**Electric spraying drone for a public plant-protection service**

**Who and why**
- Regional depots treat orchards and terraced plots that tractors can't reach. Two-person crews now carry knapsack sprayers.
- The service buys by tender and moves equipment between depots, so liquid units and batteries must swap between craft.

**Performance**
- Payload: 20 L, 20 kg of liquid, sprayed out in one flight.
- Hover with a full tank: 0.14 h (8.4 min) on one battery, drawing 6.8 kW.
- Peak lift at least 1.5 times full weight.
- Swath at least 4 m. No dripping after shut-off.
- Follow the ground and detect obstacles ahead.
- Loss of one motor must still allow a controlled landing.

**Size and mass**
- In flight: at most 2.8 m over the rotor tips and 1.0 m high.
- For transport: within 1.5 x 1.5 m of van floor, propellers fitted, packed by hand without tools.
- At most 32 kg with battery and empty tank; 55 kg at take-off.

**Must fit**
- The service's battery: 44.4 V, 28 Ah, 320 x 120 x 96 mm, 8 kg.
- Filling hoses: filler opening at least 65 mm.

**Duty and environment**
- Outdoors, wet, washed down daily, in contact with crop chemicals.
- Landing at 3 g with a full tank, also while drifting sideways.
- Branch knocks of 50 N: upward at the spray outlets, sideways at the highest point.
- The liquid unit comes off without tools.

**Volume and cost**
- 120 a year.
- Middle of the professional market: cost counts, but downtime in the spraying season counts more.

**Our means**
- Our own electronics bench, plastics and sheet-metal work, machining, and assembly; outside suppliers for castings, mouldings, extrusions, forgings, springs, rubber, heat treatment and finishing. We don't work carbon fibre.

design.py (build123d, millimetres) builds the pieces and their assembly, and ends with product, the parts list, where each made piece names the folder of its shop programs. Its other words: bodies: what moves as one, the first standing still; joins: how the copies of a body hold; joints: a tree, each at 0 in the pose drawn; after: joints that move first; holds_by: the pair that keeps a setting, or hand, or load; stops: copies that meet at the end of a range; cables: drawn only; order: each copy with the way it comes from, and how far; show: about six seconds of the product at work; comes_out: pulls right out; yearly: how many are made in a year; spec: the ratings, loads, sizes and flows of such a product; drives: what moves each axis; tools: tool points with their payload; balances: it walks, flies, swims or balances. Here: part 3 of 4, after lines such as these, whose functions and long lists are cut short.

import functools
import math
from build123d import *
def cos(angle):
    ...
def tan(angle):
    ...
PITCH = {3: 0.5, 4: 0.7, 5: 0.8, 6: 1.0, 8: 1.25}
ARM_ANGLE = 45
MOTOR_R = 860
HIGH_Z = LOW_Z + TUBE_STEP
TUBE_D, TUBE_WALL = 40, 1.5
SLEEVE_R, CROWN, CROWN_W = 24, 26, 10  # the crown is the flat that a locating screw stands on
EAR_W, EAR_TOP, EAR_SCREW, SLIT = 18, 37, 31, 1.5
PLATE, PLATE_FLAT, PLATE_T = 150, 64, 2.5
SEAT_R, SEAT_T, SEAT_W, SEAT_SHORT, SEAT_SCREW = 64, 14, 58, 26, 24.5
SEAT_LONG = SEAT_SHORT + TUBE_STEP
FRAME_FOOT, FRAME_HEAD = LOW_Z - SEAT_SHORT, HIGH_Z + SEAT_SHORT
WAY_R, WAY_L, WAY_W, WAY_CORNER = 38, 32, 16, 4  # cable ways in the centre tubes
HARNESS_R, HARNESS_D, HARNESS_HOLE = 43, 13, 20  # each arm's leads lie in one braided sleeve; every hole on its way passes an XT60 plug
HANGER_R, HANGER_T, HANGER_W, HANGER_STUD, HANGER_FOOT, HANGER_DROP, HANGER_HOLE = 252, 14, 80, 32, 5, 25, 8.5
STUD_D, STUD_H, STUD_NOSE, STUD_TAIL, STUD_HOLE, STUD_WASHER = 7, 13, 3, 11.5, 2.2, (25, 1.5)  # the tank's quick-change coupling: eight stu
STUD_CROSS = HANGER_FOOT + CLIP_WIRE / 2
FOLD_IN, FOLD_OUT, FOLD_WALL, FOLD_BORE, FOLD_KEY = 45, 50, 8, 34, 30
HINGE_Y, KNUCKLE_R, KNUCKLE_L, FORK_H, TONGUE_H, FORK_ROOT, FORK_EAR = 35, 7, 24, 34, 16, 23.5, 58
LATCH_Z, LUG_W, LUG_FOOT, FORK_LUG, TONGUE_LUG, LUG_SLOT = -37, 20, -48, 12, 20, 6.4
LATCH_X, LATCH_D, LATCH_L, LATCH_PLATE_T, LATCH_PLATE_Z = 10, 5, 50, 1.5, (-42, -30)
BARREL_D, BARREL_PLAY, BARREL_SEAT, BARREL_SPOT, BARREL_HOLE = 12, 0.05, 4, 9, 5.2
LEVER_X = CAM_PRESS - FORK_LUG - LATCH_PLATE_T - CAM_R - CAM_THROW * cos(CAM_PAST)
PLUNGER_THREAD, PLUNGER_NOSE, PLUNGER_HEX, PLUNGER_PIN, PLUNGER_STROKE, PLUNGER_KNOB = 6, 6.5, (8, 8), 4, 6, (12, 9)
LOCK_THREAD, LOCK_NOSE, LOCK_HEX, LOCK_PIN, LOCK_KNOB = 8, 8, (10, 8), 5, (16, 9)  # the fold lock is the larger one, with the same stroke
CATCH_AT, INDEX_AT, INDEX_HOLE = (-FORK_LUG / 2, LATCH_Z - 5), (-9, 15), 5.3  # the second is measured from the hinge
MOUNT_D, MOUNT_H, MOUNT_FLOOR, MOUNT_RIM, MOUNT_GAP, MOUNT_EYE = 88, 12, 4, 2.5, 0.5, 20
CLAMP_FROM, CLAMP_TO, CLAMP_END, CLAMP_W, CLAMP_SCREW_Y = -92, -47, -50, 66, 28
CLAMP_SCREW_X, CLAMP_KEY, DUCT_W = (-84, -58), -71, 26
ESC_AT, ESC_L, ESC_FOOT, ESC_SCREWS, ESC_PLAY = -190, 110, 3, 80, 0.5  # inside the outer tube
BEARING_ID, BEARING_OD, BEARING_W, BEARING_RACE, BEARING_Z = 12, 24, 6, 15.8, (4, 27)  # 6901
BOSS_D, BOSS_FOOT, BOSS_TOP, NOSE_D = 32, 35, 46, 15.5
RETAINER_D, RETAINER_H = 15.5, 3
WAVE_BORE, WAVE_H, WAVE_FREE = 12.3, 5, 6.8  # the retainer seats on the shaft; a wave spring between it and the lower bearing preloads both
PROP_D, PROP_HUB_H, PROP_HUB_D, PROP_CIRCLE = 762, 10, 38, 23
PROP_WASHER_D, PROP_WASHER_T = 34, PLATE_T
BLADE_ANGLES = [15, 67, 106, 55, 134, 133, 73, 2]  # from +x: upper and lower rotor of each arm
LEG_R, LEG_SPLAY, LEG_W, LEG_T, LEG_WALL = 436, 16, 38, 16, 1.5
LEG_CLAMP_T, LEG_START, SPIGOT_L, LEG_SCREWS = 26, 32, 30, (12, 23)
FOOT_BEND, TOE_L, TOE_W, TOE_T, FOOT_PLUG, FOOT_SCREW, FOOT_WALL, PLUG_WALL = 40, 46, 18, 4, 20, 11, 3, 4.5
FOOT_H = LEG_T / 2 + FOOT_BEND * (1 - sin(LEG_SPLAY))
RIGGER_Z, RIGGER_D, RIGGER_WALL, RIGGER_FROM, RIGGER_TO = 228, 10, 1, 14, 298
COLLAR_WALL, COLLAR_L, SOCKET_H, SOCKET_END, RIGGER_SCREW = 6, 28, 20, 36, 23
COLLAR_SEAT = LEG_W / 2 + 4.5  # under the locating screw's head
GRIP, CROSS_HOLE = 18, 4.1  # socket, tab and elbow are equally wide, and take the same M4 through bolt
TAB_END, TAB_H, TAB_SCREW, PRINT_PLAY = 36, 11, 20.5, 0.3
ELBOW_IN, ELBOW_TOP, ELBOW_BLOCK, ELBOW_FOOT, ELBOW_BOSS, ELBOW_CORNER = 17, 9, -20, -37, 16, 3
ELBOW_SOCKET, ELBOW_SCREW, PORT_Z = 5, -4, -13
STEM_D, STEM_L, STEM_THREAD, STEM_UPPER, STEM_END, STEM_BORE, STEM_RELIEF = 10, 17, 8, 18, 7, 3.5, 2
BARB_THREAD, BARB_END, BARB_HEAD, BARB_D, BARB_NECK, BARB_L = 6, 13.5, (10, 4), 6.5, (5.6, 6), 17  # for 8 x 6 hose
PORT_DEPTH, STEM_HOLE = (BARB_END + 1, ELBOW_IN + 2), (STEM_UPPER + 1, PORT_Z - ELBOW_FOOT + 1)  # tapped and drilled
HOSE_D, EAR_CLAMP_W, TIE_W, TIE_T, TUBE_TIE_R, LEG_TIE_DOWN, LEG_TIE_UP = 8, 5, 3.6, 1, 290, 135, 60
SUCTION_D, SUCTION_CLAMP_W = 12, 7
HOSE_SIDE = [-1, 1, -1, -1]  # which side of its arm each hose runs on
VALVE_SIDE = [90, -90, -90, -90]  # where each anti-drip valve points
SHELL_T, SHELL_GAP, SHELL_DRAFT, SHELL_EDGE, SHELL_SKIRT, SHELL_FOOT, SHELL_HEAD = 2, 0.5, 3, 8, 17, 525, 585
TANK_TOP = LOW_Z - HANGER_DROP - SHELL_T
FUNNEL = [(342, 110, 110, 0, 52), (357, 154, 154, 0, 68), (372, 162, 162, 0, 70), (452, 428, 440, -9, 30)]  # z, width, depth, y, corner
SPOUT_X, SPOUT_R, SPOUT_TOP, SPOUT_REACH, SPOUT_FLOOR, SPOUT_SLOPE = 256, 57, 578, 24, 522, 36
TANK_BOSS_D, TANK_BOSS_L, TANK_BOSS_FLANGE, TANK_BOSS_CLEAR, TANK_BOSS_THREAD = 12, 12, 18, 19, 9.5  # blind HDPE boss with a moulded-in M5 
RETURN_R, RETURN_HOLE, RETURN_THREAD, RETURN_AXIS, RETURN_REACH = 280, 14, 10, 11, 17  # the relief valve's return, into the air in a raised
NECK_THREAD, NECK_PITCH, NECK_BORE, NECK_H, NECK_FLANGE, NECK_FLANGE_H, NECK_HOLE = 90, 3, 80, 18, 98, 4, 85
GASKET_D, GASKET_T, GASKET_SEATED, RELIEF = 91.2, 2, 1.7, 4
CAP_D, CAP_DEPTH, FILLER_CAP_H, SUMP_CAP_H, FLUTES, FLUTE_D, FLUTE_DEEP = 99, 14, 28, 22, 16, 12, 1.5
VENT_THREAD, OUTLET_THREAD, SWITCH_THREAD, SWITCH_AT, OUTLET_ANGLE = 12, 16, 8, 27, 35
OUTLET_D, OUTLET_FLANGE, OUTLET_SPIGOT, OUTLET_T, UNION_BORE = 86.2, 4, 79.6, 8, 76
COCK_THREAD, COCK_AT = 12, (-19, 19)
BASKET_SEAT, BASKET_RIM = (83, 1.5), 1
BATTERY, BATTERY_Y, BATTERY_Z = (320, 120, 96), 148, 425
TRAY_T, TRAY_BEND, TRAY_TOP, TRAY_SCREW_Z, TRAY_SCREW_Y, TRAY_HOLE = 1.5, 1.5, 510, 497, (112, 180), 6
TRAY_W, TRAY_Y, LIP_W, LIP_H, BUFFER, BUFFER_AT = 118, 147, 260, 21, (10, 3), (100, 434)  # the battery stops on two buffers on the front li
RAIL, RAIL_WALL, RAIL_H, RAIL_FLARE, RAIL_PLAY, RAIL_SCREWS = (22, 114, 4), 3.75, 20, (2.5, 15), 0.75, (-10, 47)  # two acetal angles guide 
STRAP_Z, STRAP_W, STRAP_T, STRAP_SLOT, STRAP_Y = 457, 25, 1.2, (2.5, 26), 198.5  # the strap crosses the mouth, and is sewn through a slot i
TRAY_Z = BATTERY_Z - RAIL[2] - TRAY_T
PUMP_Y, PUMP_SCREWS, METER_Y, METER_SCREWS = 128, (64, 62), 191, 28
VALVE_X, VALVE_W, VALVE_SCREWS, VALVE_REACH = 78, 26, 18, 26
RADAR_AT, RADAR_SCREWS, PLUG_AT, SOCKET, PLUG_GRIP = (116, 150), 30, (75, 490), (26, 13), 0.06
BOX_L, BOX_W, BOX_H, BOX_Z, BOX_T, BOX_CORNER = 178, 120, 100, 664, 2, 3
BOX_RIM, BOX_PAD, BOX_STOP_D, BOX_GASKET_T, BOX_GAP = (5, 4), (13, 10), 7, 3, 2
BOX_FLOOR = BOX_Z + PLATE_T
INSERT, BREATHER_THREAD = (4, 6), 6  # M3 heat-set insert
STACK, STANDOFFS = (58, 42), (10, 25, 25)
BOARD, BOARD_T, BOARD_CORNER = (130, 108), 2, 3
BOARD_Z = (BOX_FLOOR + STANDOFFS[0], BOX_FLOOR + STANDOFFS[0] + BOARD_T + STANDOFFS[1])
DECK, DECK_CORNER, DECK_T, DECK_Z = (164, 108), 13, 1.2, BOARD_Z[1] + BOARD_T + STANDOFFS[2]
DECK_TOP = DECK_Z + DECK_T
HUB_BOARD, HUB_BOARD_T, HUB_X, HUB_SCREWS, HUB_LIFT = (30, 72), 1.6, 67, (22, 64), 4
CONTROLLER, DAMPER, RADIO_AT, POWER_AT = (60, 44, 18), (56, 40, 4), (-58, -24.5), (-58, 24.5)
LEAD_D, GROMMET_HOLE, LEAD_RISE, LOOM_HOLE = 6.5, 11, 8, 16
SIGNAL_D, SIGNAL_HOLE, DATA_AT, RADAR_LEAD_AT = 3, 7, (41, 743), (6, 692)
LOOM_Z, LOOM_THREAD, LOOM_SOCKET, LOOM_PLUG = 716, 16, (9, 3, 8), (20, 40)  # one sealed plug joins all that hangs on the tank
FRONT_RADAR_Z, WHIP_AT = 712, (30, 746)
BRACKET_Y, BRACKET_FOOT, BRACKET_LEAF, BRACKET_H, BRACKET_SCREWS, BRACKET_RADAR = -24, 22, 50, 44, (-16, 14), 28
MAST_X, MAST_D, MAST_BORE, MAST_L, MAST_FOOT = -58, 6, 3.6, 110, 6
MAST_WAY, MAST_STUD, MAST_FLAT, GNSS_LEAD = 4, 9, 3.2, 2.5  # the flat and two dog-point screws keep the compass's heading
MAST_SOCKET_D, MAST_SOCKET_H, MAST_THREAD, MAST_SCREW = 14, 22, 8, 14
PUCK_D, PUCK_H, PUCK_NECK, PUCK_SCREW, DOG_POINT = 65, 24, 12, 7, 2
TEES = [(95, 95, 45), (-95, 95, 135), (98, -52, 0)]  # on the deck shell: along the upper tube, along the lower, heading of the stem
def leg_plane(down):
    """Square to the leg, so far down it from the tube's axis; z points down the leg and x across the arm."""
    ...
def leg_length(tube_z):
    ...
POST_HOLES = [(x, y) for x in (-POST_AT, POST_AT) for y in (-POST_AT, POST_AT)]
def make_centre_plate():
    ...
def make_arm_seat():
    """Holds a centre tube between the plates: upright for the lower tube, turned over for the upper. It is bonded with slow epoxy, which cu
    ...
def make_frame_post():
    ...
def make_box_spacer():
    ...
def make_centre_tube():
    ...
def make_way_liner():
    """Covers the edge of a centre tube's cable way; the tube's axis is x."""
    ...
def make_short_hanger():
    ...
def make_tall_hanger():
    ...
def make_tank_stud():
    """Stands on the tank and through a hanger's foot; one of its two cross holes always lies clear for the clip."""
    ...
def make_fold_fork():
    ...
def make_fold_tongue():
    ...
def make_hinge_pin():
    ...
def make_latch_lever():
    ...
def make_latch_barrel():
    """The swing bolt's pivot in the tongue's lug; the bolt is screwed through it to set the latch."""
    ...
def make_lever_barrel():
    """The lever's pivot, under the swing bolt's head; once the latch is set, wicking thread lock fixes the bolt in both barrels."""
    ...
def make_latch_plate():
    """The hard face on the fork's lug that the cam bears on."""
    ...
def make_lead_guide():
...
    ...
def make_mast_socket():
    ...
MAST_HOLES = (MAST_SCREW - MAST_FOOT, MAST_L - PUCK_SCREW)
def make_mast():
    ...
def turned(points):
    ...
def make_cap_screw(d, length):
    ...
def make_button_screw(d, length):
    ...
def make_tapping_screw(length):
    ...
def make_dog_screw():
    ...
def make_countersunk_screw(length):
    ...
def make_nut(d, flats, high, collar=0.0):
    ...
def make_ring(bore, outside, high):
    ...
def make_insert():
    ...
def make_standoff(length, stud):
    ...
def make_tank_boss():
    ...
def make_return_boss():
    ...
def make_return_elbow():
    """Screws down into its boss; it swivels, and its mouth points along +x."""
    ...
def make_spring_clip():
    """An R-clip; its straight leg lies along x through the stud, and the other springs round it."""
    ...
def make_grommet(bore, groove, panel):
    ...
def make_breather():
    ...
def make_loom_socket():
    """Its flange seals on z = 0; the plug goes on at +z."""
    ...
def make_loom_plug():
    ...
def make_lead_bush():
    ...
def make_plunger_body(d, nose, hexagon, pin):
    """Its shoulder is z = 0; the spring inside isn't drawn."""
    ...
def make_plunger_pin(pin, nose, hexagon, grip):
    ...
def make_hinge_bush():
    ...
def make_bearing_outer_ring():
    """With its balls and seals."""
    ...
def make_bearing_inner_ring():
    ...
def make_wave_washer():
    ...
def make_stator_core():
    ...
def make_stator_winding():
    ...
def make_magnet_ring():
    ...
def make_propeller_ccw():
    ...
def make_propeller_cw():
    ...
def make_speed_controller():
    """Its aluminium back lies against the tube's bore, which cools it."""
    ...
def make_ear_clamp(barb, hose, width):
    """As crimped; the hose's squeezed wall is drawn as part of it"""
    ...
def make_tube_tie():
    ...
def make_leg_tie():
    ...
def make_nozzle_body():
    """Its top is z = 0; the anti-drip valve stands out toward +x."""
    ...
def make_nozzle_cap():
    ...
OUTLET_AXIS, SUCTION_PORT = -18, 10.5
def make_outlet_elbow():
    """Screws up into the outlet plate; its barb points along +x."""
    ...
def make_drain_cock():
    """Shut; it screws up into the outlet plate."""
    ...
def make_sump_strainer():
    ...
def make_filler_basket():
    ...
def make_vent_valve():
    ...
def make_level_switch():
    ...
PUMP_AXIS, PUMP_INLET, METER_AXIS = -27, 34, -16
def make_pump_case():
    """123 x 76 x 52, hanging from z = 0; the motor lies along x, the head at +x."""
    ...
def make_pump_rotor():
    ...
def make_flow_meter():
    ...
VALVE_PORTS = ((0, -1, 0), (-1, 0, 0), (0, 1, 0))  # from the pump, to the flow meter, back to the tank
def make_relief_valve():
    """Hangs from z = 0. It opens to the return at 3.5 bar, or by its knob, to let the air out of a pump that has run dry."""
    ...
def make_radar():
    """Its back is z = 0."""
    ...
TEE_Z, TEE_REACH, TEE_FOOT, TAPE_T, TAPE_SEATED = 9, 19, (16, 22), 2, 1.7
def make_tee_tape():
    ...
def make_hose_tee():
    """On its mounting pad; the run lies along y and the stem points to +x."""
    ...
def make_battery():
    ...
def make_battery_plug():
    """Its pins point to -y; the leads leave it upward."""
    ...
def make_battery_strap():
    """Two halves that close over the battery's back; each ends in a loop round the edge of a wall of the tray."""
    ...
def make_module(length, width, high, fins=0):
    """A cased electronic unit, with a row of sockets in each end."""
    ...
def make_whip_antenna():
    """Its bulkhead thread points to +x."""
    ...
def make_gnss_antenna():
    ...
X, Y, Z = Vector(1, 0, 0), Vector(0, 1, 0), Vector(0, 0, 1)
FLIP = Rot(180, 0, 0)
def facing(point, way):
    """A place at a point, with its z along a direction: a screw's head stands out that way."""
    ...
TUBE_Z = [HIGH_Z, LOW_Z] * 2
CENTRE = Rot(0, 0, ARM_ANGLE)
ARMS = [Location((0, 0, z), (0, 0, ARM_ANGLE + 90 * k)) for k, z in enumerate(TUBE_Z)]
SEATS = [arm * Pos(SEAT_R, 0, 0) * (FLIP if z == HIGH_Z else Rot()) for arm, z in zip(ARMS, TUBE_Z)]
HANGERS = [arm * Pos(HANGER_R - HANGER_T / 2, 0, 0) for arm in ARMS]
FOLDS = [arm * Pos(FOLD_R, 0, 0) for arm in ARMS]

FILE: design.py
LEVERS = [fold * Pos(LEVER_X, 0, LATCH_Z) for fold in FOLDS]
CATCHES = [fold * facing((CATCH_AT[0], -LUG_W / 2, CATCH_AT[1]), -Y) for fold in FOLDS]
LOCKS = [fold * Pos(INDEX_AT[0], HINGE_Y + INDEX_AT[1], FORK_H / 2) for fold in FOLDS]
STUDS = [Location((x, y, z + SHELL_T + STUD_WASHER[1]), (0, 0, ARM_ANGLE + 90 * (i // 2))) for i, (x, y, z) in enumerate(TOP_BOSSES)]
LEG_CLAMPS = [arm * Pos(LEG_R, 0, 0) for arm in ARMS]
LEGS = [clamp * Location(leg_plane(LEG_START)) for clamp in LEG_CLAMPS]
FEET = [clamp * Pos((z - FOOT_H) * tan(LEG_SPLAY), 0, FOOT_H - z) for clamp, z in zip(LEG_CLAMPS, TUBE_Z)]
RIGGERS = [clamp * Pos((z - RIGGER_Z) * tan(LEG_SPLAY), 0, RIGGER_Z - z) for clamp, z in zip(LEG_CLAMPS, TUBE_Z)]
ELBOWS = [rigger * Pos(RIGGER_TO, 0, 0) for rigger in RIGGERS]
RIGGER_BOLTS = (-TAB_SCREW, RIGGER_SCREW, RIGGER_TO + ELBOW_SCREW)
BARBS = [elbow * Location(Plane((-ELBOW_IN, 0, PORT_Z), x_dir=-Y, z_dir=-X)) for elbow in ELBOWS]
TUBE_TIES = [arm * Location(Plane((TUBE_TIE_R, 0, 0), x_dir=Z * side, z_dir=X)) for arm, side in zip(ARMS, HOSE_SIDE)]
LEG_TIES = [[clamp * Location(leg_plane(down)) for down in (LEG_TIE_DOWN, (z - RIGGER_Z) / cos(LEG_SPLAY) - LEG_TIE_UP)] for clamp, z in zip(LEG_CLAMPS, TUBE_Z)]
NOZZLES = [elbow * Pos(0, 0, ELBOW_FOOT - STEM_L) * Rot(0, 0, side) for elbow, side in zip(ELBOWS, VALVE_SIDE)]
MOUNTS = [arm * Pos(MOTOR_R, 0, 0) * turn for arm in ARMS for turn in (Rot(), FLIP)]  # upper, lower
MOTORS = [mount * Pos(0, 0, MOUNT_H) for mount in MOUNTS]
ROTORS = [motor * Rot(0, 0, (-1) ** m * (BLADE_ANGLES[m] - ARM_ANGLE - 90 * (m // 2))) for m, motor in enumerate(MOTORS)]
PROPELLERS = [rotor * Pos(0, 0, BOSS_TOP + PROP_HUB_H / 2) * (FLIP if m % 2 else Rot()) for m, rotor in enumerate(ROTORS)]
CCW, CW = [0, 3, 4, 7], [1, 2, 5, 6]  # rotors by their spin, seen from above
NECKS = [Pos(SPOUT_X, 0, SPOUT_TOP), Pos(0, 0, FUNNEL[0][0]) * FLIP]
CAPS = [neck * Pos(0, 0, NECK_H + GASKET_SEATED - CAP_DEPTH) for neck in NECKS]
SUMP_FOOT = FUNNEL[0][0] - NECK_H - GASKET_SEATED - OUTLET_FLANGE
OUTLET = Location((0, 0, SUMP_FOOT), (0, 0, OUTLET_ANGLE))
PUMP = Pos(0, PUMP_Y, TRAY_Z)
METER = Pos(0, METER_Y, TRAY_Z)
VALVE = Pos(VALVE_X, METER_Y, TRAY_Z)
RETURN = Pos(RETURN_AT) * Location((0, 0, SHELL_T), (0, 0, 90))
DELIVERY_CLAMPS = [*[barb * Pos(0, 0, BARB_HEAD[1] + BARB_NECK[1] + 1 - EAR_CLAMP_W / 2) for barb in BARBS], PUMP * facing((55, 0, PUMP_AXIS), X),
                   *[METER * facing((25 * s, 0, METER_AXIS), X * s) for s in (1, -1)], *[VALVE * facing(Vector(way) * (VALVE_REACH - 7) + Z * METER_AXIS, way) for way in VALVE_PORTS]]
SUCTION_CLAMPS = [OUTLET * facing((22, 0, OUTLET_AXIS), X), PUMP * facing((PUMP_INLET, 0, -57), -Z)]
PLUG = Pos(PLUG_AT[0], BATTERY_Y + BATTERY[1] / 2, PLUG_AT[1])
TEE_PLACES = [CENTRE * Location((s, t, TANK_TOP + SHELL_T + TAPE_SEATED), (0, 0, heading)) for s, t, heading in TEES]
BRACKET = CENTRE * Location(Plane((-BOX_L / 2, BRACKET_Y, FRONT_RADAR_Z), x_dir=Y, z_dir=-X))
FRONT_RADAR = BRACKET * BRACKET_TURN * Pos(BRACKET_RADAR, 0, TRAY_T)  # looks along -y
LOOM = CENTRE * facing((BOX_L / 2, 0, LOOM_Z), X)
MAST = CENTRE * Pos(MAST_X, 0, BOX_Z + BOX_H)
HUB_Z = DECK_TOP + HUB_LIFT
INSERTS = ([CENTRE * facing((x, y, z), way) for z, way in ((BOX_FLOOR, -Z), (BOX_Z + BOX_H - PLATE_T, Z)) for x, y in CORNER_HOLES]
           + [CENTRE * facing((-BOX_L / 2, y, z), -X) for y, z in BRACKET_HOLES])
PLATE_HOLES = ([seat * facing((0, y, SEAT_LONG + PLATE_T), Z) for seat in SEATS for y in (-SEAT_SCREW, SEAT_SCREW)]
               + [seat * facing((0, -SEAT_SCREW, -SEAT_SHORT - PLATE_T), -Z) for seat in SEATS]
               + [CENTRE * facing((x, y, FRAME_FOOT - PLATE_T), -Z) for x, y in POST_HOLES])

KEY_HOLES = ([fold * Pos(-FOLD_KEY, 0, CROWN) for fold in FOLDS] + [fold * Pos(FOLD_KEY, 0, CROWN) for fold in FOLDS]
             + [clamp * facing((LEG_CLAMP_T / 2, -CROWN, 0), -Y) for clamp in LEG_CLAMPS] + [mount * Pos(CLAMP_KEY, 0, CROWN) for mount in MOUNTS])
PINCH_HOLES = ([hanger * facing((HANGER_T / 2, -EAR_W / 2, EAR_SCREW), -Y) for hanger in HANGERS]
               + [clamp * facing((LEG_CLAMP_T / 2, -EAR_W / 2, EAR_SCREW), -Y) for clamp in LEG_CLAMPS])


def copies(places, piece):
    return [place * piece for place in places]


if __name__ == "__main__":
    m4x12, m4x20, m3x6, m3x8 = make_cap_screw(4, 12), make_cap_screw(4, 20), make_button_screw(3, 6), make_button_screw(3, 8)
    m4x8, tapping = make_button_screw(4, 8), make_tapping_screw(9.5)
    assembly = Compound(children=[
        *copies([CENTRE * Pos(0, 0, z) for z in (FRAME_FOOT - PLATE_T, FRAME_HEAD)], make_centre_plate()),  # Centre plate
        *copies(SEATS, make_arm_seat()),  # Arm seat
        *copies([CENTRE * Pos(x, y, FRAME_FOOT) for x, y in POST_HOLES], make_frame_post()),  # Frame post
        *copies(PLATE_HOLES, m4x12),  # Plate screw, thread lock
        *copies([seat * facing((0, SEAT_SCREW, -SEAT_SHORT - PLATE_T), -Z) for seat in SEATS], make_cap_screw(4, 35)),  # Seat screw, thread lock
        *copies(ARMS[:2], make_centre_tube()),  # Centre tube
        *copies([arm * Pos(WAY_R, 0, 0) for arm in ARMS], make_way_liner()),  # Way liner
        *copies([Pos(*on_arm(k, HARNESS_R, 0), z) for z in (FRAME_HEAD, BOX_Z) for k in range(4)], make_grommet(HARNESS_D, HARNESS_HOLE, PLATE_T)),  # Harness grommet
        *copies([seat * facing((0, -SEAT_W / 2, 0), -Y) for seat in SEATS], make_button_screw(4, 12)),  # Centre tube screw, thread lock
        *copies(HANGERS[0::2], make_tall_hanger()),  # Tall hanger
        *copies(HANGERS[1::2], make_short_hanger()),  # Short hanger
        *copies(PINCH_HOLES, make_cap_screw(4, 16)),  # Pinch screw, thread lock
        *copies(FOLDS, make_fold_fork()),  # Fold fork
        *copies(FOLDS, make_fold_tongue()),  # Fold tongue
        *copies([fold * facing((0, HINGE_Y, s * TONGUE_H / 2), Z * s) for fold in FOLDS for s in (1, -1)], make_hinge_bush()),  # Hinge bush
        *copies([fold * Pos(0, HINGE_Y, FORK_H / 2) for fold in FOLDS], make_hinge_pin()),  # Hinge pin
        *copies([fold * facing((0, HINGE_Y, -FORK_H / 2), -Z) for fold in FOLDS], make_ring(5.3, 10, 1)),  # Hinge washer
        *copies([fold * facing((0, HINGE_Y, -FORK_H / 2 - 1), -Z) for fold in FOLDS], make_nut(5, 8, 4.7, 1.5)),  # Hinge nut
        *copies([fold * Pos(LATCH_X, 0, LATCH_Z) * Rot(90, 0, 0) for fold in FOLDS], make_latch_barrel()),  # Latch barrel
        *copies([lever * Rot(90, 0, 0) for lever in LEVERS], make_lever_barrel()),  # Lever barrel
        *copies([lever * facing((-BARREL_SEAT, 0, 0), -X) for lever in LEVERS], make_cap_screw(LATCH_D, LATCH_L)),  # Swing bolt, thread lock
        *copies(LEVERS, make_latch_lever()),  # Latch lever
        *copies([fold * Location(Plane.YZ.offset(-FORK_LUG - LATCH_PLATE_T)) for fold in FOLDS], make_latch_plate()),  # Latch plate
        *copies(CATCHES, make_plunger_body(PLUNGER_THREAD, PLUNGER_NOSE, PLUNGER_HEX, PLUNGER_PIN)),  # Plunger, thread lock
        *copies(CATCHES, make_plunger_pin(PLUNGER_PIN, PLUNGER_NOSE, PLUNGER_HEX, PLUNGER_KNOB)),  # Plunger pin
        *copies(LOCKS, make_plunger_body(LOCK_THREAD, LOCK_NOSE, LOCK_HEX, LOCK_PIN)),  # Fold lock plunger, thread lock
        *copies(LOCKS, make_plunger_pin(LOCK_PIN, LOCK_NOSE, LOCK_HEX, LOCK_KNOB)),  # Fold lock pin
        *copies(KEY_HOLES, m4x8),  # Locating screw, thread lock
        *copies([fold * facing((0, 0, 0), way) for way in (-X, X) for fold in FOLDS], make_lead_guide()),  # Lead guide
        *copies(ARMS, make_outer_tube()),  # Outer tube
        *copies([mount * Pos(ESC_AT, 0, 0) for mount in MOUNTS], make_speed_controller()),  # Speed controller
        *copies([mount * Pos(x - MOTOR_R, 0, TUBE_D / 2) for mount in MOUNTS for x in ESC_HOLES], m3x6),  # Controller screw, thread lock
        *copies(MOUNTS, make_motor_mount()),  # Motor mount
        *copies([mount * Pos(x, -CLAMP_SCREW_Y, MOUNT_H) for mount in MOUNTS for x in CLAMP_SCREW_X], m4x20),  # Mount screw, thread lock
        *copies([mount * facing((x, y, MOUNT_H - MOUNT_FLOOR), -Z) for mount in MOUNTS for x, y in BASE_HOLES], m4x12),  # Motor screw, thread lock
        *copies(MOTORS, make_motor_base()),  # Motor base
        *copies(MOTORS, make_stator_core()),  # Motor stator
        *copies(MOTORS, make_stator_winding()),  # Stator winding
        *copies([motor * Pos(0, 0, z) for motor in MOTORS for z in BEARING_Z], make_bearing_outer_ring()),  # Bearing outer ring
        *copies([rotor * Pos(0, 0, z) for rotor in ROTORS for z in BEARING_Z], make_bearing_inner_ring()),  # Bearing inner ring
        *copies([rotor * Pos(0, 0, SHAFT_FOOT) for rotor in ROTORS], make_wave_washer()),  # Wave washer
        *copies(ROTORS, make_motor_shaft()),  # Motor shaft
        *copies(ROTORS, make_motor_bell()),  # Motor bell
        *copies(ROTORS, make_flux_ring()),  # Flux ring
        *copies(ROTORS, make_magnet_ring()),  # Rotor magnets
        *copies([rotor * Pos(0, 0, SHAFT_FOOT - RETAINER_H) for rotor in ROTORS], make_shaft_retainer()),  # Shaft retainer
        *copies([rotor * facing((0, 0, SHAFT_FOOT - RETAINER_H), -Z) for rotor in ROTORS], make_button_screw(5, 10)),  # Shaft screw, thread lock
        *copies([PROPELLERS[m] for m in CCW], make_propeller_ccw()),  # Propeller CCW
        *copies([PROPELLERS[m] for m in CW], make_propeller_cw()),  # Propeller CW
        *copies([rotor * Pos(0, 0, BOSS_TOP + PROP_HUB_H) for rotor in ROTORS], make_hub_washer()),  # Hub washer
        *copies([rotor * Pos(x, y, BOSS_TOP + PROP_HUB_H + PROP_WASHER_T) for rotor in ROTORS for x, y in PROP_HOLES], m4x20),  # Hub screw, thread lock
        *copies(LEG_CLAMPS, make_leg_clamp()),  # Leg clamp
        *copies(LEGS[0::2], make_long_leg()),  # Long leg
        *copies(LEGS[1::2], make_short_leg()),  # Short leg
        *copies([place * facing((0, LEG_T / 2, down), Y) for place in LEGS for down in LEG_SCREWS], make_button_screw(4, 12)),  # Leg screw, thread lock
        *copies(FEET, make_foot()),  # Foot
        *copies([place * facing((0, LEG_T / 2, leg_length(z) - FOOT_SCREW), Y) for place, z in zip(LEGS, TUBE_Z)], tapping),  # Foot screw
        *copies(RIGGERS, make_outrigger_clamp()),  # Outrigger clamp
        *copies([rigger * facing((x, -GRIP / 2, 0), -Y) for rigger in RIGGERS for x in RIGGER_BOLTS], make_cap_screw(4, 25)),  # Outrigger screw
        *copies([rigger * facing((x, GRIP / 2, 0), Y) for rigger in RIGGERS for x in RIGGER_BOLTS], make_nut(4, 7, 3.2, 1.8)),  # Outrigger nut
        *copies([rigger * facing((0, COLLAR_SEAT, 0), Y) for rigger in RIGGERS], tapping),  # Outrigger locating screw
        *copies(RIGGERS, make_outrigger()),  # Outrigger
        *copies(ELBOWS, make_nozzle_elbow()),  # Nozzle elbow
        *copies(BARBS, make_hose_barb()),  # Hose barb
        *copies(DELIVERY_CLAMPS, make_ear_clamp(BARB_D, HOSE_D, EAR_CLAMP_W)),  # Hose clamp
        *copies(SUCTION_CLAMPS, make_ear_clamp(SUCTION_PORT, SUCTION_D, SUCTION_CLAMP_W)),  # Suction hose clamp
        *copies(TUBE_TIES, make_tube_tie()),  # Tube tie
        *copies([tie for ties in LEG_TIES for tie in ties], make_leg_tie()),  # Leg tie
        *copies([elbow * Pos(0, 0, ELBOW_FOOT - STEM_L / 2) for elbow in ELBOWS], make_nozzle_stem()),  # Nozzle stem
        *copies(NOZZLES, make_nozzle_body()),  # Nozzle body
        *copies(NOZZLES, make_nozzle_cap()),  # Nozzle cap
        Location() * make_tank(),  # Tank-1
        Location() * make_deck_shell(),  # Deck shell-1
        *copies([Pos(at) for at in TOP_BOSSES] + [Location(p) for p in TRAY_BOSSES], make_tank_boss()),  # Tank boss
        Pos(RETURN_AT) * make_return_boss(),  # Return boss-1
        RETURN * make_return_elbow(),  # Return elbow-1
        *copies([stud * Pos(0, 0, -STUD_WASHER[1]) for stud in STUDS], make_ring(5.3, *STUD_WASHER)),  # Stud washer
        *copies(STUDS, make_tank_stud()),  # Tank stud
        *copies([stud * Pos(0, 0, STUD_CROSS) * (Rot() if i % 2 else FLIP) for i, stud in enumerate(STUDS)], make_spring_clip()),  # Tank clip
        *copies(NECKS, make_tank_neck()),  # Tank neck
        NECKS[0] * Pos(0, 0, NECK_H - (GASKET_T - GASKET_SEATED) / 2) * make_cap_gasket(),  # Cap gasket-1
        NECKS[1] * Pos(0, 0, NECK_H - (GASKET_T - GASKET_SEATED) / 2) * make_sump_gasket(),  # Sump gasket-1
        NECKS[0] * Pos(0, 0, NECK_H - BASKET_SEAT[1] + BASKET_RIM) * make_filler_basket(),  # Filler strainer-1
        CAPS[0] * make_filler_cap(),  # Filler cap-1
        CAPS[0] * Pos(0, 0, FILLER_CAP_H) * make_vent_valve(),  # Vent valve-1
        CAPS[1] * make_sump_cap(),  # Sump cap-1
        Pos(0, 0, SUMP_FOOT) * make_outlet_plate(),  # Outlet plate-1
        Location((*COCK_AT, SUMP_FOOT), (0, 0, -120)) * make_drain_cock(),  # Drain cock-1
        OUTLET * make_outlet_elbow(),  # Outlet elbow-1
        Pos(0, 0, SUMP_FOOT + OUTLET_T) * make_sump_strainer(),  # Sump strainer-1
        Pos(0, -SWITCH_AT, SUMP_FOOT) * make_level_switch(),  # Level sensor-1
        Pos(0, -SWITCH_AT, SUMP_FOOT + OUTLET_T) * make_nut(SWITCH_THREAD, 13, 4),  # Level sensor nut-1
        *copies(TEE_PLACES, make_tee_tape()),  # Tee tape
        *copies(TEE_PLACES, make_hose_tee()),  # Hose tee
        Pos(0, 0, TRAY_Z) * make_battery_tray(),  # Battery tray-1
        *copies([Location(p.offset(SHELL_T + TRAY_T)) for p in TRAY_BOSSES], make_button_screw(5, 12)),  # Tray screw, thread lock
        *copies([Location((s * RAIL_X, TRAY_Y, BATTERY_Z - RAIL[2]), (0, 0, 90 - 90 * s)) for s in (1, -1)], make_battery_rail()),  # Battery rail
        *copies([Pos(x, y, BATTERY_Z - RAIL_SINK / 2 + 3.36) for x, y in RAIL_HOLES], make_countersunk_screw(12)),  # Rail screw
        *copies([facing((x, y, TRAY_Z), -Z) for x, y in RAIL_HOLES], make_nut(3, 5.5, 2.4, 1.6)),  # Rail nut
        *copies([facing((s * BUFFER_AT[0], LIP_Y + TRAY_T, BUFFER_AT[1]), -Y) for s in (-1, 1)], turned([(0, 0), (0, -BUFFER[1]), (BUFFER[0] / 2, -BUFFER[1]), (BUFFER[0] / 2, 0)])),  # Tray buffer
        Pos(0, BATTERY_Y, BATTERY_Z) * make_battery(),  # Battery-1
        Pos(0, 0, STRAP_Z) * make_battery_strap(),  # Battery strap-1
        PLUG * make_battery_plug(),  # Battery plug-1
        PUMP * make_pump_case(),  # Pump-1
        PUMP * make_pump_rotor(),  # Pump rotor-1
        *copies([Pos(x, y, TRAY_Z + TRAY_T) for x, y in PUMP_HOLES], m4x8),  # Pump screw, thread lock
        METER * make_flow_meter(),  # Flow meter-1
        VALVE * make_relief_valve(),  # Relief valve-1
        *copies([Pos(*RADAR_AT, TRAY_Z) * FLIP, FRONT_RADAR], make_radar()),  # Radar
        *copies([Pos(x, y, TRAY_Z + TRAY_T) for x, y in METER_HOLES + RADAR_HOLES + VALVE_HOLES]
                + [FRONT_RADAR * facing((s * RADAR_SCREWS / 2, 0, -TRAY_T), -Z) for s in (-1, 1)] + [place * Pos(0, 0, TRAY_T) for place in INSERTS[8:]], m3x6),  # Sensor screw, thread lock
        *copies([CENTRE * Pos(x, y, FRAME_HEAD + PLATE_T) for x, y in POST_HOLES], make_box_spacer()),  # Box spacer
        CENTRE * Pos(0, 0, BOX_Z) * make_box_base(),  # Box base-1
        *copies([CENTRE * Pos(x, y, BOX_FLOOR) for x, y in POST_HOLES], make_cap_screw(4, 25)),  # Box screw, thread lock
        CENTRE * facing((0, 0, BOX_Z), -Z) * make_breather(),  # Breather vent-1
        CENTRE * Pos(0, 0, WALL_Z) * make_box_wall(),  # Box wall-1
        *copies([CENTRE * Pos(0, 0, z) for z in (WALL_Z - BOX_GASKET_T, WALL_Z + WALL_H)], make_box_gasket()),  # Box gasket
        *copies(INSERTS, make_insert()),  # Box insert
        BRACKET * make_radar_bracket(),  # Radar bracket-1
        *copies([CENTRE * facing((BOX_L / 2 - BOX_T, y, z), X) for y, z in LEAD_HOLES], make_grommet(LEAD_D, GROMMET_HOLE, BOX_T)),  # Lead grommet
        *copies([CENTRE * facing((s * (BOX_L / 2 - BOX_T), *at), X * s) for s, at in ((1, DATA_AT), (-1, RADAR_LEAD_AT))], make_grommet(SIGNAL_D, SIGNAL_HOLE, BOX_T)),  # Signal grommet
        LOOM * make_loom_socket(),  # Loom socket-1
        LOOM * Pos(0, 0, -BOX_T) * FLIP * make_nut(LOOM_THREAD, 19, 3),  # Loom socket nut, thread lock-1
        LOOM * Pos(0, 0, LOOM_SOCKET[1]) * make_loom_plug(),  # Loom plug-1
        *copies([Pos(*on_arm(k, HARNESS_R, 0), DECK_Z) for k in range(4)], make_grommet(13, LOOM_HOLE, DECK_T)),  # Loom grommet
        *copies([CENTRE * Pos(x, y, BOX_FLOOR) for x, y in STACK_HOLES], make_standoff(STANDOFFS[0], False)),  # Floor standoff
        *copies([CENTRE * Pos(x, y, BOARD_Z[0] + BOARD_T) for x, y in STACK_HOLES], make_standoff(STANDOFFS[1], True)),  # Board standoff
        *copies([CENTRE * Pos(x, y, BOARD_Z[1] + BOARD_T) for x, y in STACK_HOLES], make_standoff(STANDOFFS[2], True)),  # Deck standoff
        *copies([CENTRE * facing((x, y, z), Z * s) for z, s in ((BOX_Z, -1), (DECK_TOP, 1)) for x, y in STACK_HOLES], m3x8),  # Stack screw, thread lock
        *copies([CENTRE * Pos(0, 0, z) for z in BOARD_Z], make_distribution_board()),  # Distribution board
        CENTRE * Pos(0, 0, DECK_Z) * make_avionics_deck(),  # Avionics deck-1
        CENTRE * Pos(0, 0, DECK_TOP) * make_damping_pad(),  # Damping pad-1
        CENTRE * Pos(0, 0, DECK_TOP + DAMPER[2]) * make_module(*CONTROLLER),  # Flight controller-1
        CENTRE * Pos(*RADIO_AT, DECK_TOP) * make_module(44, 28, 16, fins=8),  # Radio-1
        CENTRE * Pos(*POWER_AT, DECK_TOP) * make_module(40, 28, 14),  # Power module-1
        *copies([CENTRE * Pos(HUB_X + x, y, DECK_TOP) for x, y in HUB_HOLES], make_ring(3.2, 6, HUB_LIFT)),  # Hub spacer
        CENTRE * Pos(HUB_X, 0, HUB_Z) * make_hub_board(),  # Hub board-1
        *copies([CENTRE * Pos(HUB_X + x, y, HUB_Z + HUB_BOARD_T) for x, y in HUB_HOLES], make_button_screw(3, 12)),  # Hub board screw
        *copies([CENTRE * facing((HUB_X + x, y, DECK_Z), -Z) for x, y in HUB_HOLES], make_nut(3, 5.5, 2.4, 1.6)),  # Hub board nut
        CENTRE * Pos(-BOX_L / 2, *WHIP_AT) * make_whip_antenna(),  # Radio antenna-1
        CENTRE * facing((BOX_T - BOX_L / 2, *WHIP_AT), X) * make_nut(6, 10, 3.2),  # Antenna nut, thread lock-1
        CENTRE * Pos(0, 0, BOX_Z + BOX_H - PLATE_T) * make_box_cover(),  # Box cover-1
        *copies([place * Pos(0, 0, PLATE_T) for place in INSERTS[:8]], m3x8),  # Cover screw, thread lock
        MAST * make_mast_socket(),  # Mast socket-1
        MAST * facing((0, 0, -PLATE_T), -Z) * make_nut(MAST_THREAD, 13, 4),  # Mast nut, thread lock-1
        MAST * Pos(0, 0, -MAST_STUD) * make_lead_bush(),  # Mast grommet-1
        MAST * Pos(0, 0, MAST_FOOT) * make_mast(),  # Mast-1
        *copies([MAST * facing((MAST_SOCKET_D / 2, 0, MAST_FOOT + z), X) for z in MAST_HOLES], make_dog_screw()),  # Mast screw
        MAST * Pos(0, 0, MAST_FOOT + MAST_L) * make_gnss_antenna(),  # GNSS antenna-1
    ])


# ---------------------------------------------------------------- the product

PLATE_SCREW, SEAT_SCREWS, PINCH_SCREW, KEY_SCREW, ESC_SCREW, MOUNT_SCREW, MOTOR_SCREW, SHAFT_SCREW, HUB_SCREW, LEG_SCREW, TRAY_SCREW, BOX_SCREW, COVER_SCREW = (
    f"{name} screw, thread lock" for name in ("Plate", "Seat", "Pinch", "Locating", "Controller", "Mount", "Motor", "Shaft", "Hub", "Leg", "Tray", "Box", "Cover"))
TUBE_SCREW, PUMP_SCREW, SENSOR_SCREW, STACK_SCREW = (f"{name} screw, thread lock" for name in ("Centre tube", "Pump", "Sensor", "Stack"))
MAST_NUT, ANTENNA_NUT, LOOM_NUT, SWING_BOLT, PLUNGER, LOCK_PLUNGER = (
    f"{name}, thread lock" for name in ("Mast nut", "Antenna nut", "Loom socket nut", "Swing bolt", "Plunger", "Fold lock plunger"))


def one(piece, k=0):
    return f"{piece}-{k + 1}"


def some(piece, count, k=0):
    """The k-th set of so many copies."""
    return [one(piece, count * k + i) for i in range(count)]


def each(k, *pieces):
    return [one(piece, k) for piece in pieces]


def spot(place, *point):
    return [round(v, 3) for v in (place * Pos(*point)).position]


def heading(place, way):
    return [round(v, 5) for v in (place * Pos(Vector(way))).position - place.position]


def leg_of(k):
    return one("Short leg" if k % 2 else "Long leg", k // 2)


def hanger_of(k):
    return one("Short hanger" if k % 2 else "Tall hanger", k // 2)


def propeller_of(m):
    return one("Propeller CCW", CCW.index(m)) if m in CCW else one("Propeller CW", CW.index(m))


def rotor_of(m):
    return f"{'lower' if m % 2 else 'upper'} rotor {m // 2 + 1}"


def made(material, finish, **more):
    return {"material": material, "finish": finish, **more}


def bought(name, finish, material, grams, *threads, **more):
    return {"bought": name, "finish": finish, "material": material, "grams": grams, **({"threads": list(threads)} if threads else {}), **more}


def thread(d, start, end, male=False, pitch=None):
    return {"male": male, "d": d, "pitch": pitch or PITCH[d], "from": list(start), "to": list(end)}


def standoff(length, stud):
    return bought(f"aluminium hexagon standoff M3x{length}", BLACK, "aluminium", round(0.06 * length, 1), thread(3, (0, 0, length), (0, 0, length - 8 if stud else 0)),
                  *[thread(3, (0, 0, 0), (0, 0, -6), male=True)] * stud)


ALUMINIUM, HARD_ALUMINIUM, SHEET = "aluminium 6061-T6", "aluminium 7075-T6", "aluminium 5052-H32"
STAINLESS, HARD_STAINLESS, ACETAL = "stainless steel 303", "stainless steel 420", "acetal (POM)"
BLACK, CARBON, MOTOR_RED = "#1b1c20 anodised", "#26272e anodised", "#96203a anodised"
RED, PALE = "#c4212d plastic", "#c9ced3 paint"
STATOR = "frameless brushless outrunner stator 8120, 36 slots, 100 rpm/V, 48 V 2 kW, sensorless"
DIAPHRAGM_PUMP = "diaphragm pump with brushless motor 48 V 60 W, 5 L/min, 0.35 MPa, IP67, with its own controller"
INDEXING_PLUNGER = "spring-loaded indexing plunger M6, pin 4, stroke 6, with a rest position, A2"
FOLD_LOCK = "spring-loaded indexing plunger M8, pin 5, stroke 6, with a rest position, A2"
NOZZLE = "spray nozzle with anti-drip diaphragm valve, filter, quarter-turn cap and 110 degree flat-fan tip, 0.6 L/min"

MADE = {
    "Centre plate": made(ALUMINIUM, CARBON), "Arm seat": made(ALUMINIUM, BLACK), "Frame post": made(ALUMINIUM, "aluminium"),
    "Centre tube": made(ALUMINIUM, CARBON), "Outer tube": made(ALUMINIUM, CARBON),
    "Tall hanger": made(ALUMINIUM, BLACK), "Short hanger": made(ALUMINIUM, BLACK),
    "Fold fork": made(ALUMINIUM, BLACK), "Fold tongue": made(ALUMINIUM, BLACK),
    "Hinge pin": made(HARD_STAINLESS, "stainless steel"), "Lead guide": made("PA12", "black plastic"), "Way liner": made("PA12", "black plastic"),

    "Latch lever": made(HARD_ALUMINIUM, BLACK), "Latch plate": made("stainless spring steel 301", "stainless steel"),
    "Latch barrel": made(HARD_STAINLESS, "stainless steel"), "Lever barrel": made(HARD_STAINLESS, "stainless steel"),
    "Motor mount": made(ALUMINIUM, BLACK), "Motor base": made(ALUMINIUM, MOTOR_RED), "Motor bell": made(ALUMINIUM, MOTOR_RED),
    "Flux ring": made("mild steel S235", "#3a1822 paint"), "Motor shaft": made(HARD_STAINLESS, "stainless steel"),
    "Shaft retainer": made(STAINLESS, "stainless steel"), "Hub washer": made(ALUMINIUM, BLACK),
    "Leg clamp": made(HARD_ALUMINIUM, BLACK), "Long leg": made(HARD_ALUMINIUM, CARBON), "Short leg": made(HARD_ALUMINIUM, CARBON), "Foot": made("PA12", "#26272e plastic"),
    "Outrigger clamp": made("PA12", "black plastic"), "Outrigger": made(HARD_ALUMINIUM, CARBON), "Nozzle elbow": made(ACETAL, "black plastic"),
    "Nozzle stem": made(STAINLESS, "stainless steel", threads=[thread(STEM_THREAD, (0, 0, s * STEM_L / 2), (0, 0, s * (STEM_L / 2 + end)), male=True) for s, end in ((1, STEM_UPPER), (-1, STEM_END))]),
    "Hose barb": made(STAINLESS, "stainless steel", threads=[thread(BARB_THREAD, (0, 0, 0), (0, 0, -BARB_END), male=True)]),
    "Tank": made("HDPE", "translucent #c97582 plastic"), "Deck shell": made("ASA", RED),
    "Tank neck": made("HDPE", "#cf4a52 plastic", threads=[thread(NECK_THREAD, (0, 0, NECK_FLANGE_H + RELIEF), (0, 0, NECK_H), True, NECK_PITCH)]),
    "Tank stud": made(STAINLESS, "stainless steel", threads=[thread(5, (0, 0, 0), (0, 0, -STUD_TAIL), male=True)]),
    "Cap gasket": made("rubber FKM", "black rubber"), "Sump gasket": made("rubber FKM", "black rubber"), "Outlet plate": made("HDPE", "#b8646c plastic"),
    "Filler cap": made("HDPE", RED, threads=[thread(NECK_THREAD, (0, 0, 0), (0, 0, CAP_DEPTH - RELIEF), pitch=NECK_PITCH)]),
    "Sump cap": made("HDPE", "#b8646c plastic", threads=[thread(NECK_THREAD, (0, 0, 0), (0, 0, CAP_DEPTH - RELIEF), pitch=NECK_PITCH)]),
    "Battery tray": made(SHEET, "#a81e2a paint"), "Battery rail": made(ACETAL, "black plastic"),
    "Box spacer": made(ALUMINIUM, "aluminium"), "Box base": made(ALUMINIUM, PALE), "Box cover": made(ALUMINIUM, PALE),
    "Box wall": made("PA12", PALE), "Box gasket": made("foam", "grey foam"), "Radar bracket": made(SHEET, PALE),
    "Avionics deck": made(SHEET, CARBON), "Damping pad": made("foam", "dark grey foam"),
    "Distribution board": made("FR4", "green"), "Hub board": made("FR4", "green"),
    "Mast socket": made(ALUMINIUM, BLACK), "Mast": made(HARD_ALUMINIUM, "aluminium"),
}
MADE["Nozzle elbow"]["threads"] = [thread(STEM_THREAD, (0, 0, ELBOW_FOOT), (0, 0, ELBOW_FOOT + STEM_HOLE[0])),
                                   thread(BARB_THREAD, (-ELBOW_IN, 0, PORT_Z), (PORT_DEPTH[0] - ELBOW_IN, 0, PORT_Z))]

STANDARD = {
    PLATE_SCREW: "ISO4762 M4x12", SEAT_SCREWS: "ISO4762 M4x35", PINCH_SCREW: "ISO4762 M4x16", KEY_SCREW: "ISO7380 M4x8", ESC_SCREW: "ISO7380 M3x6",
    MOUNT_SCREW: "ISO4762 M4x20", MOTOR_SCREW: "ISO4762 M4x12", SHAFT_SCREW: "ISO7380 M5x10", HUB_SCREW: "ISO4762 M4x20", LEG_SCREW: "ISO7380 M4x12",
    TRAY_SCREW: "ISO7380 M5x12", BOX_SCREW: "ISO4762 M4x25", SWING_BOLT: f"ISO4762 M{LATCH_D}x{LATCH_L}", PUMP_SCREW: "ISO7380 M4x8", SENSOR_SCREW: "ISO7380 M3x6",
    STACK_SCREW: "ISO7380 M3x8", COVER_SCREW: "ISO7380 M3x8", "Hub board screw": "ISO7380 M3x12", "Hub board nut": "ISO10511 M3",
    "Outrigger screw": "ISO4762 M4x25", "Outrigger nut": "ISO10511 M4", "Foot screw": "TAPPING 2.9x9.5", TUBE_SCREW: "ISO7380 M4x12", "Level sensor nut": "ISO4035 M8x1",
    "Outrigger locating screw": "TAPPING 2.9x9.5", "Hinge washer": "ISO7089 M5", "Hinge nut": "ISO7040 M5", ANTENNA_NUT: "ISO4035 M6", MAST_NUT: "ISO4035 M8x1",
    "Rail screw": "ISO10642 M3x12", "Rail nut": "ISO10511 M3", "Bearing outer ring": "BEARING 6901", "Bearing inner ring": "BEARING 6901",
}

UNITS = {
    "Motor stator": bought(STATOR, "steel", "electrical steel M270-35A", 275),
    "Stator winding": bought(STATOR, "copper", "copper", 115),
    "Rotor magnets": bought("brushless outrunner rotor magnet set 8120, 42 poles, NdFeB N42SH on a carrier", "nickel", "steel", 66),
    "Propeller CCW": bought("carbon-fibre propeller 30 x 10.5 inch, CCW", "#17181c plastic", "carbon fibre", 120),
    "Propeller CW": bought("carbon-fibre propeller 30 x 10.5 inch, CW", "#17181c plastic", "carbon fibre", 120),
    "Speed controller": bought("potted in-tube ESC motor driver, 12S 50 V 80 A, sensorless", BLACK, "aluminium", 105,
                               *[thread(3, (s * ESC_SCREWS / 2, 0, TUBE_D / 2 - TUBE_WALL), (s * ESC_SCREWS / 2, 0, TUBE_D / 2 - 8)) for s in (-1, 1)]),
    "Hinge bush": bought("flanged bronze-backed PTFE plain bearing 6 x 8 x 8", "bronze", "phosphor bronze", 1.8),
    PLUNGER: bought(INDEXING_PLUNGER, "stainless steel", "stainless steel 303", 4, thread(PLUNGER_THREAD, (0, 0, 0), (0, 0, -PLUNGER_NOSE), male=True)),
    "Plunger pin": bought(INDEXING_PLUNGER, "black plastic", "stainless steel 303", 3),
    LOCK_PLUNGER: bought(FOLD_LOCK, "stainless steel", "stainless steel 303", 7, thread(LOCK_THREAD, (0, 0, 0), (0, 0, -LOCK_NOSE), male=True)),
    "Fold lock pin": bought(FOLD_LOCK, "black plastic", "stainless steel 303", 5),
    "Mast screw": bought("dog-point set screw ISO 4028 M3x5, A2, with a nylon locking patch", "stainless steel", "stainless steel 304", 0.2, thread(3, (0, 0, 0), (0, 0, -4), male=True)),
    "Wave washer": bought(f"eight-turn crest-to-crest wave spring washer {WAVE_BORE} x {RETAINER_D}, {WAVE_FREE} free, 150 N at {WAVE_H}", "stainless steel", "stainless spring steel 301", 2),
    "Hose clamp": bought("stepless ear clamp 7.0 to 8.7, 5 wide", "stainless steel", "stainless steel 304", 0.8),
    "Suction hose clamp": bought("stepless ear clamp 10.8 to 13.3, 7 wide", "stainless steel", "stainless steel 304", 1.6),
    "Tube tie": bought("UV-stable cable tie 3.6 x 200", "black plastic", "PA6", 0.7, flexible=True),
    "Leg tie": bought("UV-stable cable tie 3.6 x 140", "black plastic", "PA6", 0.5, flexible=True),
    "Nozzle body": bought(NOZZLE, "black plastic", ACETAL, 24, thread(STEM_THREAD, (0, 0, 0), (0, 0, -STEM_END - 1))),
    "Nozzle cap": bought(NOZZLE, "#13806f plastic", ACETAL, 12),
    "Tank boss": bought("blind spin-weld tank boss, HDPE, with a moulded-in knurled stainless M5 insert", "#cf4a52 plastic", "HDPE", 4, thread(5, (0, 0, SHELL_T), (0, 0, -TANK_BOSS_THREAD))),
    "Return boss": bought("spin-weld tank port M10x1, HDPE", "#cf4a52 plastic", "HDPE", 1, thread(RETURN_THREAD, (0, 0, SHELL_T), (0, 0, -8), pitch=1)),
    "Return elbow": bought("push-in swivel elbow M10x1 for 8 mm hose, with seal", "black plastic", "PBT-GF30", 6, thread(RETURN_THREAD, (0, 0, 0), (0, 0, -9), True, 1)),
    "Relief valve": bought("pressure relief valve 0.35 MPa with a bleed knob, FKM seals, for 8 mm hose", "black plastic", "PP", 28,
                           *[thread(3, (x - VALVE_X, 0, 0), (x - VALVE_X, 0, -7)) for x, _ in VALVE_HOLES]),
    "Drain cock": bought("quarter-turn drain cock M12, bore 7, with seal", "black plastic", "PP", 5, thread(COCK_THREAD, (0, 0, 0), (0, 0, OUTLET_T), True, 1.5)),
    "Stud washer": bought("mudguard washer 5.3 x 25 x 1.5", "aluminium", "aluminium", 1.9),
    "Tank clip": bought("spring cotter R-clip DIN 11024, wire 2, A2", "stainless steel", "stainless spring steel 301", 2.2, flexible=True),
    "Tray buffer": {"bought": "FOOT 10x3", "finish": "black rubber"}, "Box insert": {"bought": "INSERT M3x6", "finish": "brass"},
    "Filler strainer": bought("filler basket strainer 80 mm, 30 mesh", "white plastic", "PP", 14),
    "Sump strainer": bought("suction strainer M16, 50 mesh", "stainless steel", "stainless steel 316", 16, thread(OUTLET_THREAD, (0, 0, 0), (0, 0, 5), pitch=1.5)),
    "Vent valve": bought("tank breather valve M12", "black plastic", "PP", 3, thread(VENT_THREAD, (0, 0, 0), (0, 0, -9), True, 1.5)),
    "Outlet elbow": bought("tank outlet elbow M16 for 12 mm hose, with seal", "black plastic", "PP", 9, thread(OUTLET_THREAD, (0, 0, 0), (0, 0, 13), True, 1.5)),
    "Level sensor": bought("optical liquid level sensor M8 with seal, 5 V", "black plastic", "PPSU", 5, thread(SWITCH_THREAD, (0, 0, 0), (0, 0, 13), True, 1)),
    "Tee tape": bought("double-sided acrylic foam tape 16 x 22 x 2", "dark grey foam", "foam", 0.4),
    "Hose tee": bought("push-in tee for 8 mm hose, with a mounting foot", "black plastic", "PBT-GF30", 12),
    "Pump": bought(DIAPHRAGM_PUMP, "black plastic", "PA6", 298, *[thread(4, (x, y - PUMP_Y, 0), (x, y - PUMP_Y, -9)) for x, y in PUMP_HOLES]),
    "Pump rotor": bought(DIAPHRAGM_PUMP, "steel", "steel", 90),
    "Flow meter": bought("turbine flow sensor 0.3 to 6 L/min, 5 V", "black plastic", "PA6", 35, *[thread(3, (x, 0, 0), (x, 0, -7)) for x, _ in METER_HOLES]),
    "Radar": bought("77 GHz radar sensor, CAN, 5 V 1.2 W, IP67", "#e6e6e2 plastic", "PBT-GF30", 45,
                    *[thread(3, (s * RADAR_SCREWS / 2, 0, 0), (s * RADAR_SCREWS / 2, 0, 7)) for s in (-1, 1)]),
    "Battery": bought("smart LiPo battery in a hard case, 12S 44.4 V 28 Ah 15C, with BMS protection, thermistor, switch and CAN", "#b3222e plastic", "PC", 8000),
    "Battery plug": bought("anti-spark battery plug, 2 poles and 4 signal pins, 60 V 200 A, 400 A peak", "#e0a81c plastic", "PA6", 55),
    "Battery strap": bought("two-part hook-and-loop cinch strap 25 x 500, with a ring", "#7d1820 fabric", "fabric", 12, flexible=True),
    "Lead grommet": bought("IP67 sealing grommet for 6.5 mm cable, hole 11", "black rubber", "rubber EPDM", 0.6),
    "Signal grommet": bought("IP67 sealing grommet for 3 mm cable, hole 7", "black rubber", "rubber EPDM", 0.3),
    "Harness grommet": bought("split sealing grommet 13 x 20", "black rubber", "rubber EPDM", 1.7),
    "Breather vent": bought("pressure-equalising membrane vent M6x0.75, IP67, with O-ring", "black plastic", "PA6", 0.5, thread(BREATHER_THREAD, (0, 0, 0), (0, 0, -5), True, 0.75)),
    "Loom socket": bought("M16 panel socket, 14 poles, 60 V 3 A, IP67, with O-ring", "nickel", "zinc", 12,
                          thread(LOOM_THREAD, (0, 0, 0), (0, 0, -LOOM_SOCKET[0]), True, 0.75), thread(LOOM_THREAD, (0, 0, LOOM_SOCKET[1]), (0, 0, sum(LOOM_SOCKET[1:])), True, 0.75)),
    LOOM_NUT: bought("panel nut M16x0.75", "nickel", "zinc", 2.5, thread(LOOM_THREAD, (0, 0, 0), (0, 0, 3), pitch=0.75)),
    "Loom plug": bought("M16 keyed plug, 14 poles, 60 V 3 A, IP67, overmoulded", "black plastic", "PA6", 18, thread(LOOM_THREAD, (0, 0, 0), (0, 0, LOOM_SOCKET[2] + 1), pitch=0.75)),
    "Mast grommet": bought("flanged rubber sleeve grommet 2.5 x 4 x 15", "black rubber", "rubber EPDM", 0.1),
    "Loom grommet": bought("rubber grommet 13 x 16", "black rubber", "rubber EPDM", 1),
    "Floor standoff": standoff(STANDOFFS[0], False), "Board standoff": standoff(STANDOFFS[1], True), "Deck standoff": standoff(STANDOFFS[2], True),
    "Hub spacer": bought("nylon spacer 3.2 x 6 x 4", "black plastic", "PA6", 0.1),
    "Flight controller": bought("agricultural flight controller with gyroscopes, accelerometers and barometer, 8 motor outputs, two CAN ports, radio port, battery voltage input, 5 V 3 W", "#2c2e33 paint", "aluminium", 75),
    "Radio": bought("2.4 GHz control and telemetry radio module, 5 V 2 W", BLACK, "aluminium", 35),
    "Power module": bought("power module, 20 to 60 V in, fused, 5.3 V 3 A out, with a battery voltage sense output", "black plastic", "PC", 30),
    "Radio antenna": bought("2.4 GHz bulkhead whip antenna with O-ring", "white plastic", "TPE", 8, thread(6, (0, 0, 0), (6.3, 0, 0), male=True)),
    "GNSS antenna": bought("GNSS receiver and compass module with antenna, CAN, 5 V", "#4a505c plastic", "ASA", 45, thread(3, (MAST_SOCKET_D / 2, 0, -PUCK_SCREW), (MAST_D / 2, 0, -PUCK_SCREW))),
}


def rotor_copies(m):
    return (each(m, "Motor shaft", "Motor bell", "Flux ring", "Rotor magnets", "Wave washer", "Shaft retainer", SHAFT_SCREW, "Hub washer")
            + some("Bearing inner ring", 2, m) + some(HUB_SCREW, 4, m) + [propeller_of(m)])


def arm_copies(k):
    return (each(k, "Fold tongue", "Outer tube", "Leg clamp", "Foot", "Foot screw", "Outrigger clamp", "Outrigger",
                 "Outrigger locating screw", "Nozzle elbow", "Hose barb", "Hose clamp", "Nozzle stem", "Nozzle body", "Nozzle cap")
            + [leg_of(k), one("Lead guide", 4 + k), one(PINCH_SCREW, 4 + k), one(KEY_SCREW, 4 + k), one(KEY_SCREW, 8 + k), *some(KEY_SCREW, 2, 6 + k)]
            + [copy for piece in ("Hinge bush", LEG_SCREW, "Leg tie", "Speed controller", "Motor mount", "Motor base", "Motor stator", "Stator winding") for copy in some(piece, 2, k)]
            + some(ESC_SCREW, 4, k) + some(MOUNT_SCREW, 4, k) + some(MOTOR_SCREW, 8, k) + some("Bearing outer ring", 4, k) + some("Outrigger screw", 3, k) + some("Outrigger nut", 3, k))


def arm_joins(k):
    centre, outer = one("Centre tube", k % 2), one("Outer tube", k)
    return ([[one("Arm seat", k), centre, "glue"], [hanger_of(k), centre, "clamp"], [one("Fold fork", k), centre, "glue"], [one("Fold tongue", k), outer, "glue"],
             [one("Leg clamp", k), outer, "glue"], [*each(k, "Latch plate", "Fold fork"), "glue"], [*each(k, "Lever barrel", SWING_BOLT), "glue"],
             [leg_of(k), one("Leg clamp", k), "glue"], [one("Outrigger clamp", k), leg_of(k), "clamp"]]
            + [[*each(k, "Lead guide", "Fold fork"), "glue"], [one("Lead guide", 4 + k), one("Fold tongue", k), "glue"], [one("Way liner", k), centre, "glue"], [one("Tube tie", k), centre, "tie"]]
            + [[tie, leg_of(k), "tie"] for tie in some("Leg tie", 2, k)] + [[*each(k, "Hose clamp", "Hose barb"), "crimp"]]
            + [[bush, one("Fold tongue", k), "press"] for bush in some("Hinge bush", 2, k)] + [[mount, outer, "clamp"] for mount in some("Motor mount", 2, k)])


def motor_joins(m):
    return ([[*each(m, "Motor stator", "Motor base"), "glue"], [*each(m, "Motor shaft", "Motor bell"), "press"], [*each(m, "Flux ring", "Motor bell"), "glue"],
             [*each(m, "Rotor magnets", "Flux ring"), "glue"]] + [[ring, one("Motor base", m), "press"] for ring in some("Bearing outer ring", 2, m)])


# ---------------------------------------------------------------- order of assembly

WORLD = Location()


def put(names, place=None, way=Z, travel=40):
    step = {"put": names if isinstance(names, list) else [names]}
    return step if place is None else {**step, "from": heading(place, way), "travel": travel}


def motor_steps(m):
    at = MOTORS[m]
    bearing = lambda i: each(2 * m + i, "Bearing outer ring", "Bearing inner ring")
    return [{"group": f"bell {m + 1}", "steps": [put(one("Motor bell", m)), put(one("Motor shaft", m), at, Z, 50), put(one("Flux ring", m), at, -Z), put(one("Rotor magnets", m), at, -Z)]},
            {"group": f"motor {m + 1}", "steps": [
                put(one("Motor base", m)), put(each(m, "Motor stator", "Stator winding"), at), put(bearing(1), at), put(bearing(0), at, -Z),
                put(f"@bell {m + 1}", at, Z, 50), put(one("Wave washer", m), at, -Z), put(one("Shaft retainer", m), at, -Z), put(one(SHAFT_SCREW, m), at, -Z), put(one("Motor mount", m), at, -Z),
                put(some(MOTOR_SCREW, 4, m), at, -Z)]}]


def arm_steps(k):
    at, down = ARMS[k], LEGS[k]
    pair = [(2 * k, Z), (2 * k + 1, -Z)]
    return [{"group": f"outrigger {k + 1}", "steps": [
                put(one("Nozzle elbow", k)), put(one("Hose barb", k), at, -X), put(one("Nozzle stem", k), at, -Z), put(each(k, "Nozzle body", "Nozzle cap"), at, -Z),
                put(one("Outrigger", k), at, -X), put(one("Outrigger clamp", k), at, -X),
                put(some("Outrigger screw", 3, k), at, -Y), put(some("Outrigger nut", 3, k), at, Y)]},
            {"group": f"tongue {k + 1}", "steps": [put(one("Fold tongue", k)), put(one("Lead guide", 4 + k), at, X, 60), *[put(one("Hinge bush", m), at, way) for m, way in pair]]},
            {"group": f"lever {k + 1}", "steps": [put(one("Latch lever", k)), put(one("Lever barrel", k), at, -Y)]},
            {"group": f"fork {k + 1}", "steps": [
                put(one("Fold fork", k)), put(one("Lead guide", k), at, -X, 60), put(one("Latch plate", k), at, -Z),
                put(each(k, PLUNGER, "Plunger pin"), CATCHES[k]), put(each(k, LOCK_PLUNGER, "Fold lock pin"), LOCKS[k])]},
            {"group": f"arm {k + 1}", "steps": [
                put(one("Outer tube", k)),
                *[step for m, way in pair for step in (put(one("Speed controller", m), at, X, 200), put(some(ESC_SCREW, 2, m), at, way))],
                put(one("Leg clamp", k), at, -X, 90), put([one(KEY_SCREW, 8 + k)], at, -Y), put(one(PINCH_SCREW, 4 + k), at, -Y),
                put(f"@tongue {k + 1}", at, -X, 60), put(one(KEY_SCREW, 4 + k), at), put(one("Latch barrel", k), at, -Y),
                *[step for m, way in pair for step in (put(f"@motor {m + 1}", at, way, 60), put(one(KEY_SCREW, 12 + m), at, way))],
                *[put(some(MOUNT_SCREW, 2, m), at, way) for m, way in pair],
                put(leg_of(k), down), put(some(LEG_SCREW, 2, k), down, Y), put(f"@outrigger {k + 1}", down, Z, 220),
                put(one("Outrigger locating screw", k), at, Y), put(one("Foot", k), down), put(one("Foot screw", k), down, Y)]}]


def tube_steps(t):
    steps = [put(one("Centre tube", t))]
    for k in (t, t + 2):
        at = ARMS[k]
        steps += [put(one("Arm seat", k), at, X, 340), put(one(TUBE_SCREW, k), SEATS[k], -Y), put(hanger_of(k), at, X, 150), put(one(PINCH_SCREW, k), at, -Y),
                  put(one("Way liner", k), at), put(f"@fork {k + 1}", at, X, 60), put(one(KEY_SCREW, k), at)]
    return {"group": ("upper tube", "lower tube")[t], "steps": steps}


def plate_screws(way):
    return ([one(PLATE_SCREW, i) for i, place in enumerate(PLATE_HOLES) if heading(place, Z)[2] * way > 0]
            + [one(SEAT_SCREWS, k) for k, z in enumerate(TUBE_Z) if (z == HIGH_Z) == (way > 0)])


ORDER = [
    *[step for m in range(8) for step in motor_steps(m)], *[step for k in range(4) for step in arm_steps(k)], tube_steps(0), tube_steps(1),
    {"group": "sump", "steps": [put("Outlet plate-1"), put("Sump gasket-1", WORLD), put(["Outlet elbow-1", "Level sensor-1", "Drain cock-1"], WORLD, -Z),
                                put(["Sump strainer-1", "Level sensor nut-1"], WORLD)]},
    {"group": "filler cap", "steps": [put("Filler cap-1"), put("Vent valve-1", WORLD), put("Cap gasket-1", WORLD, -Z)]},
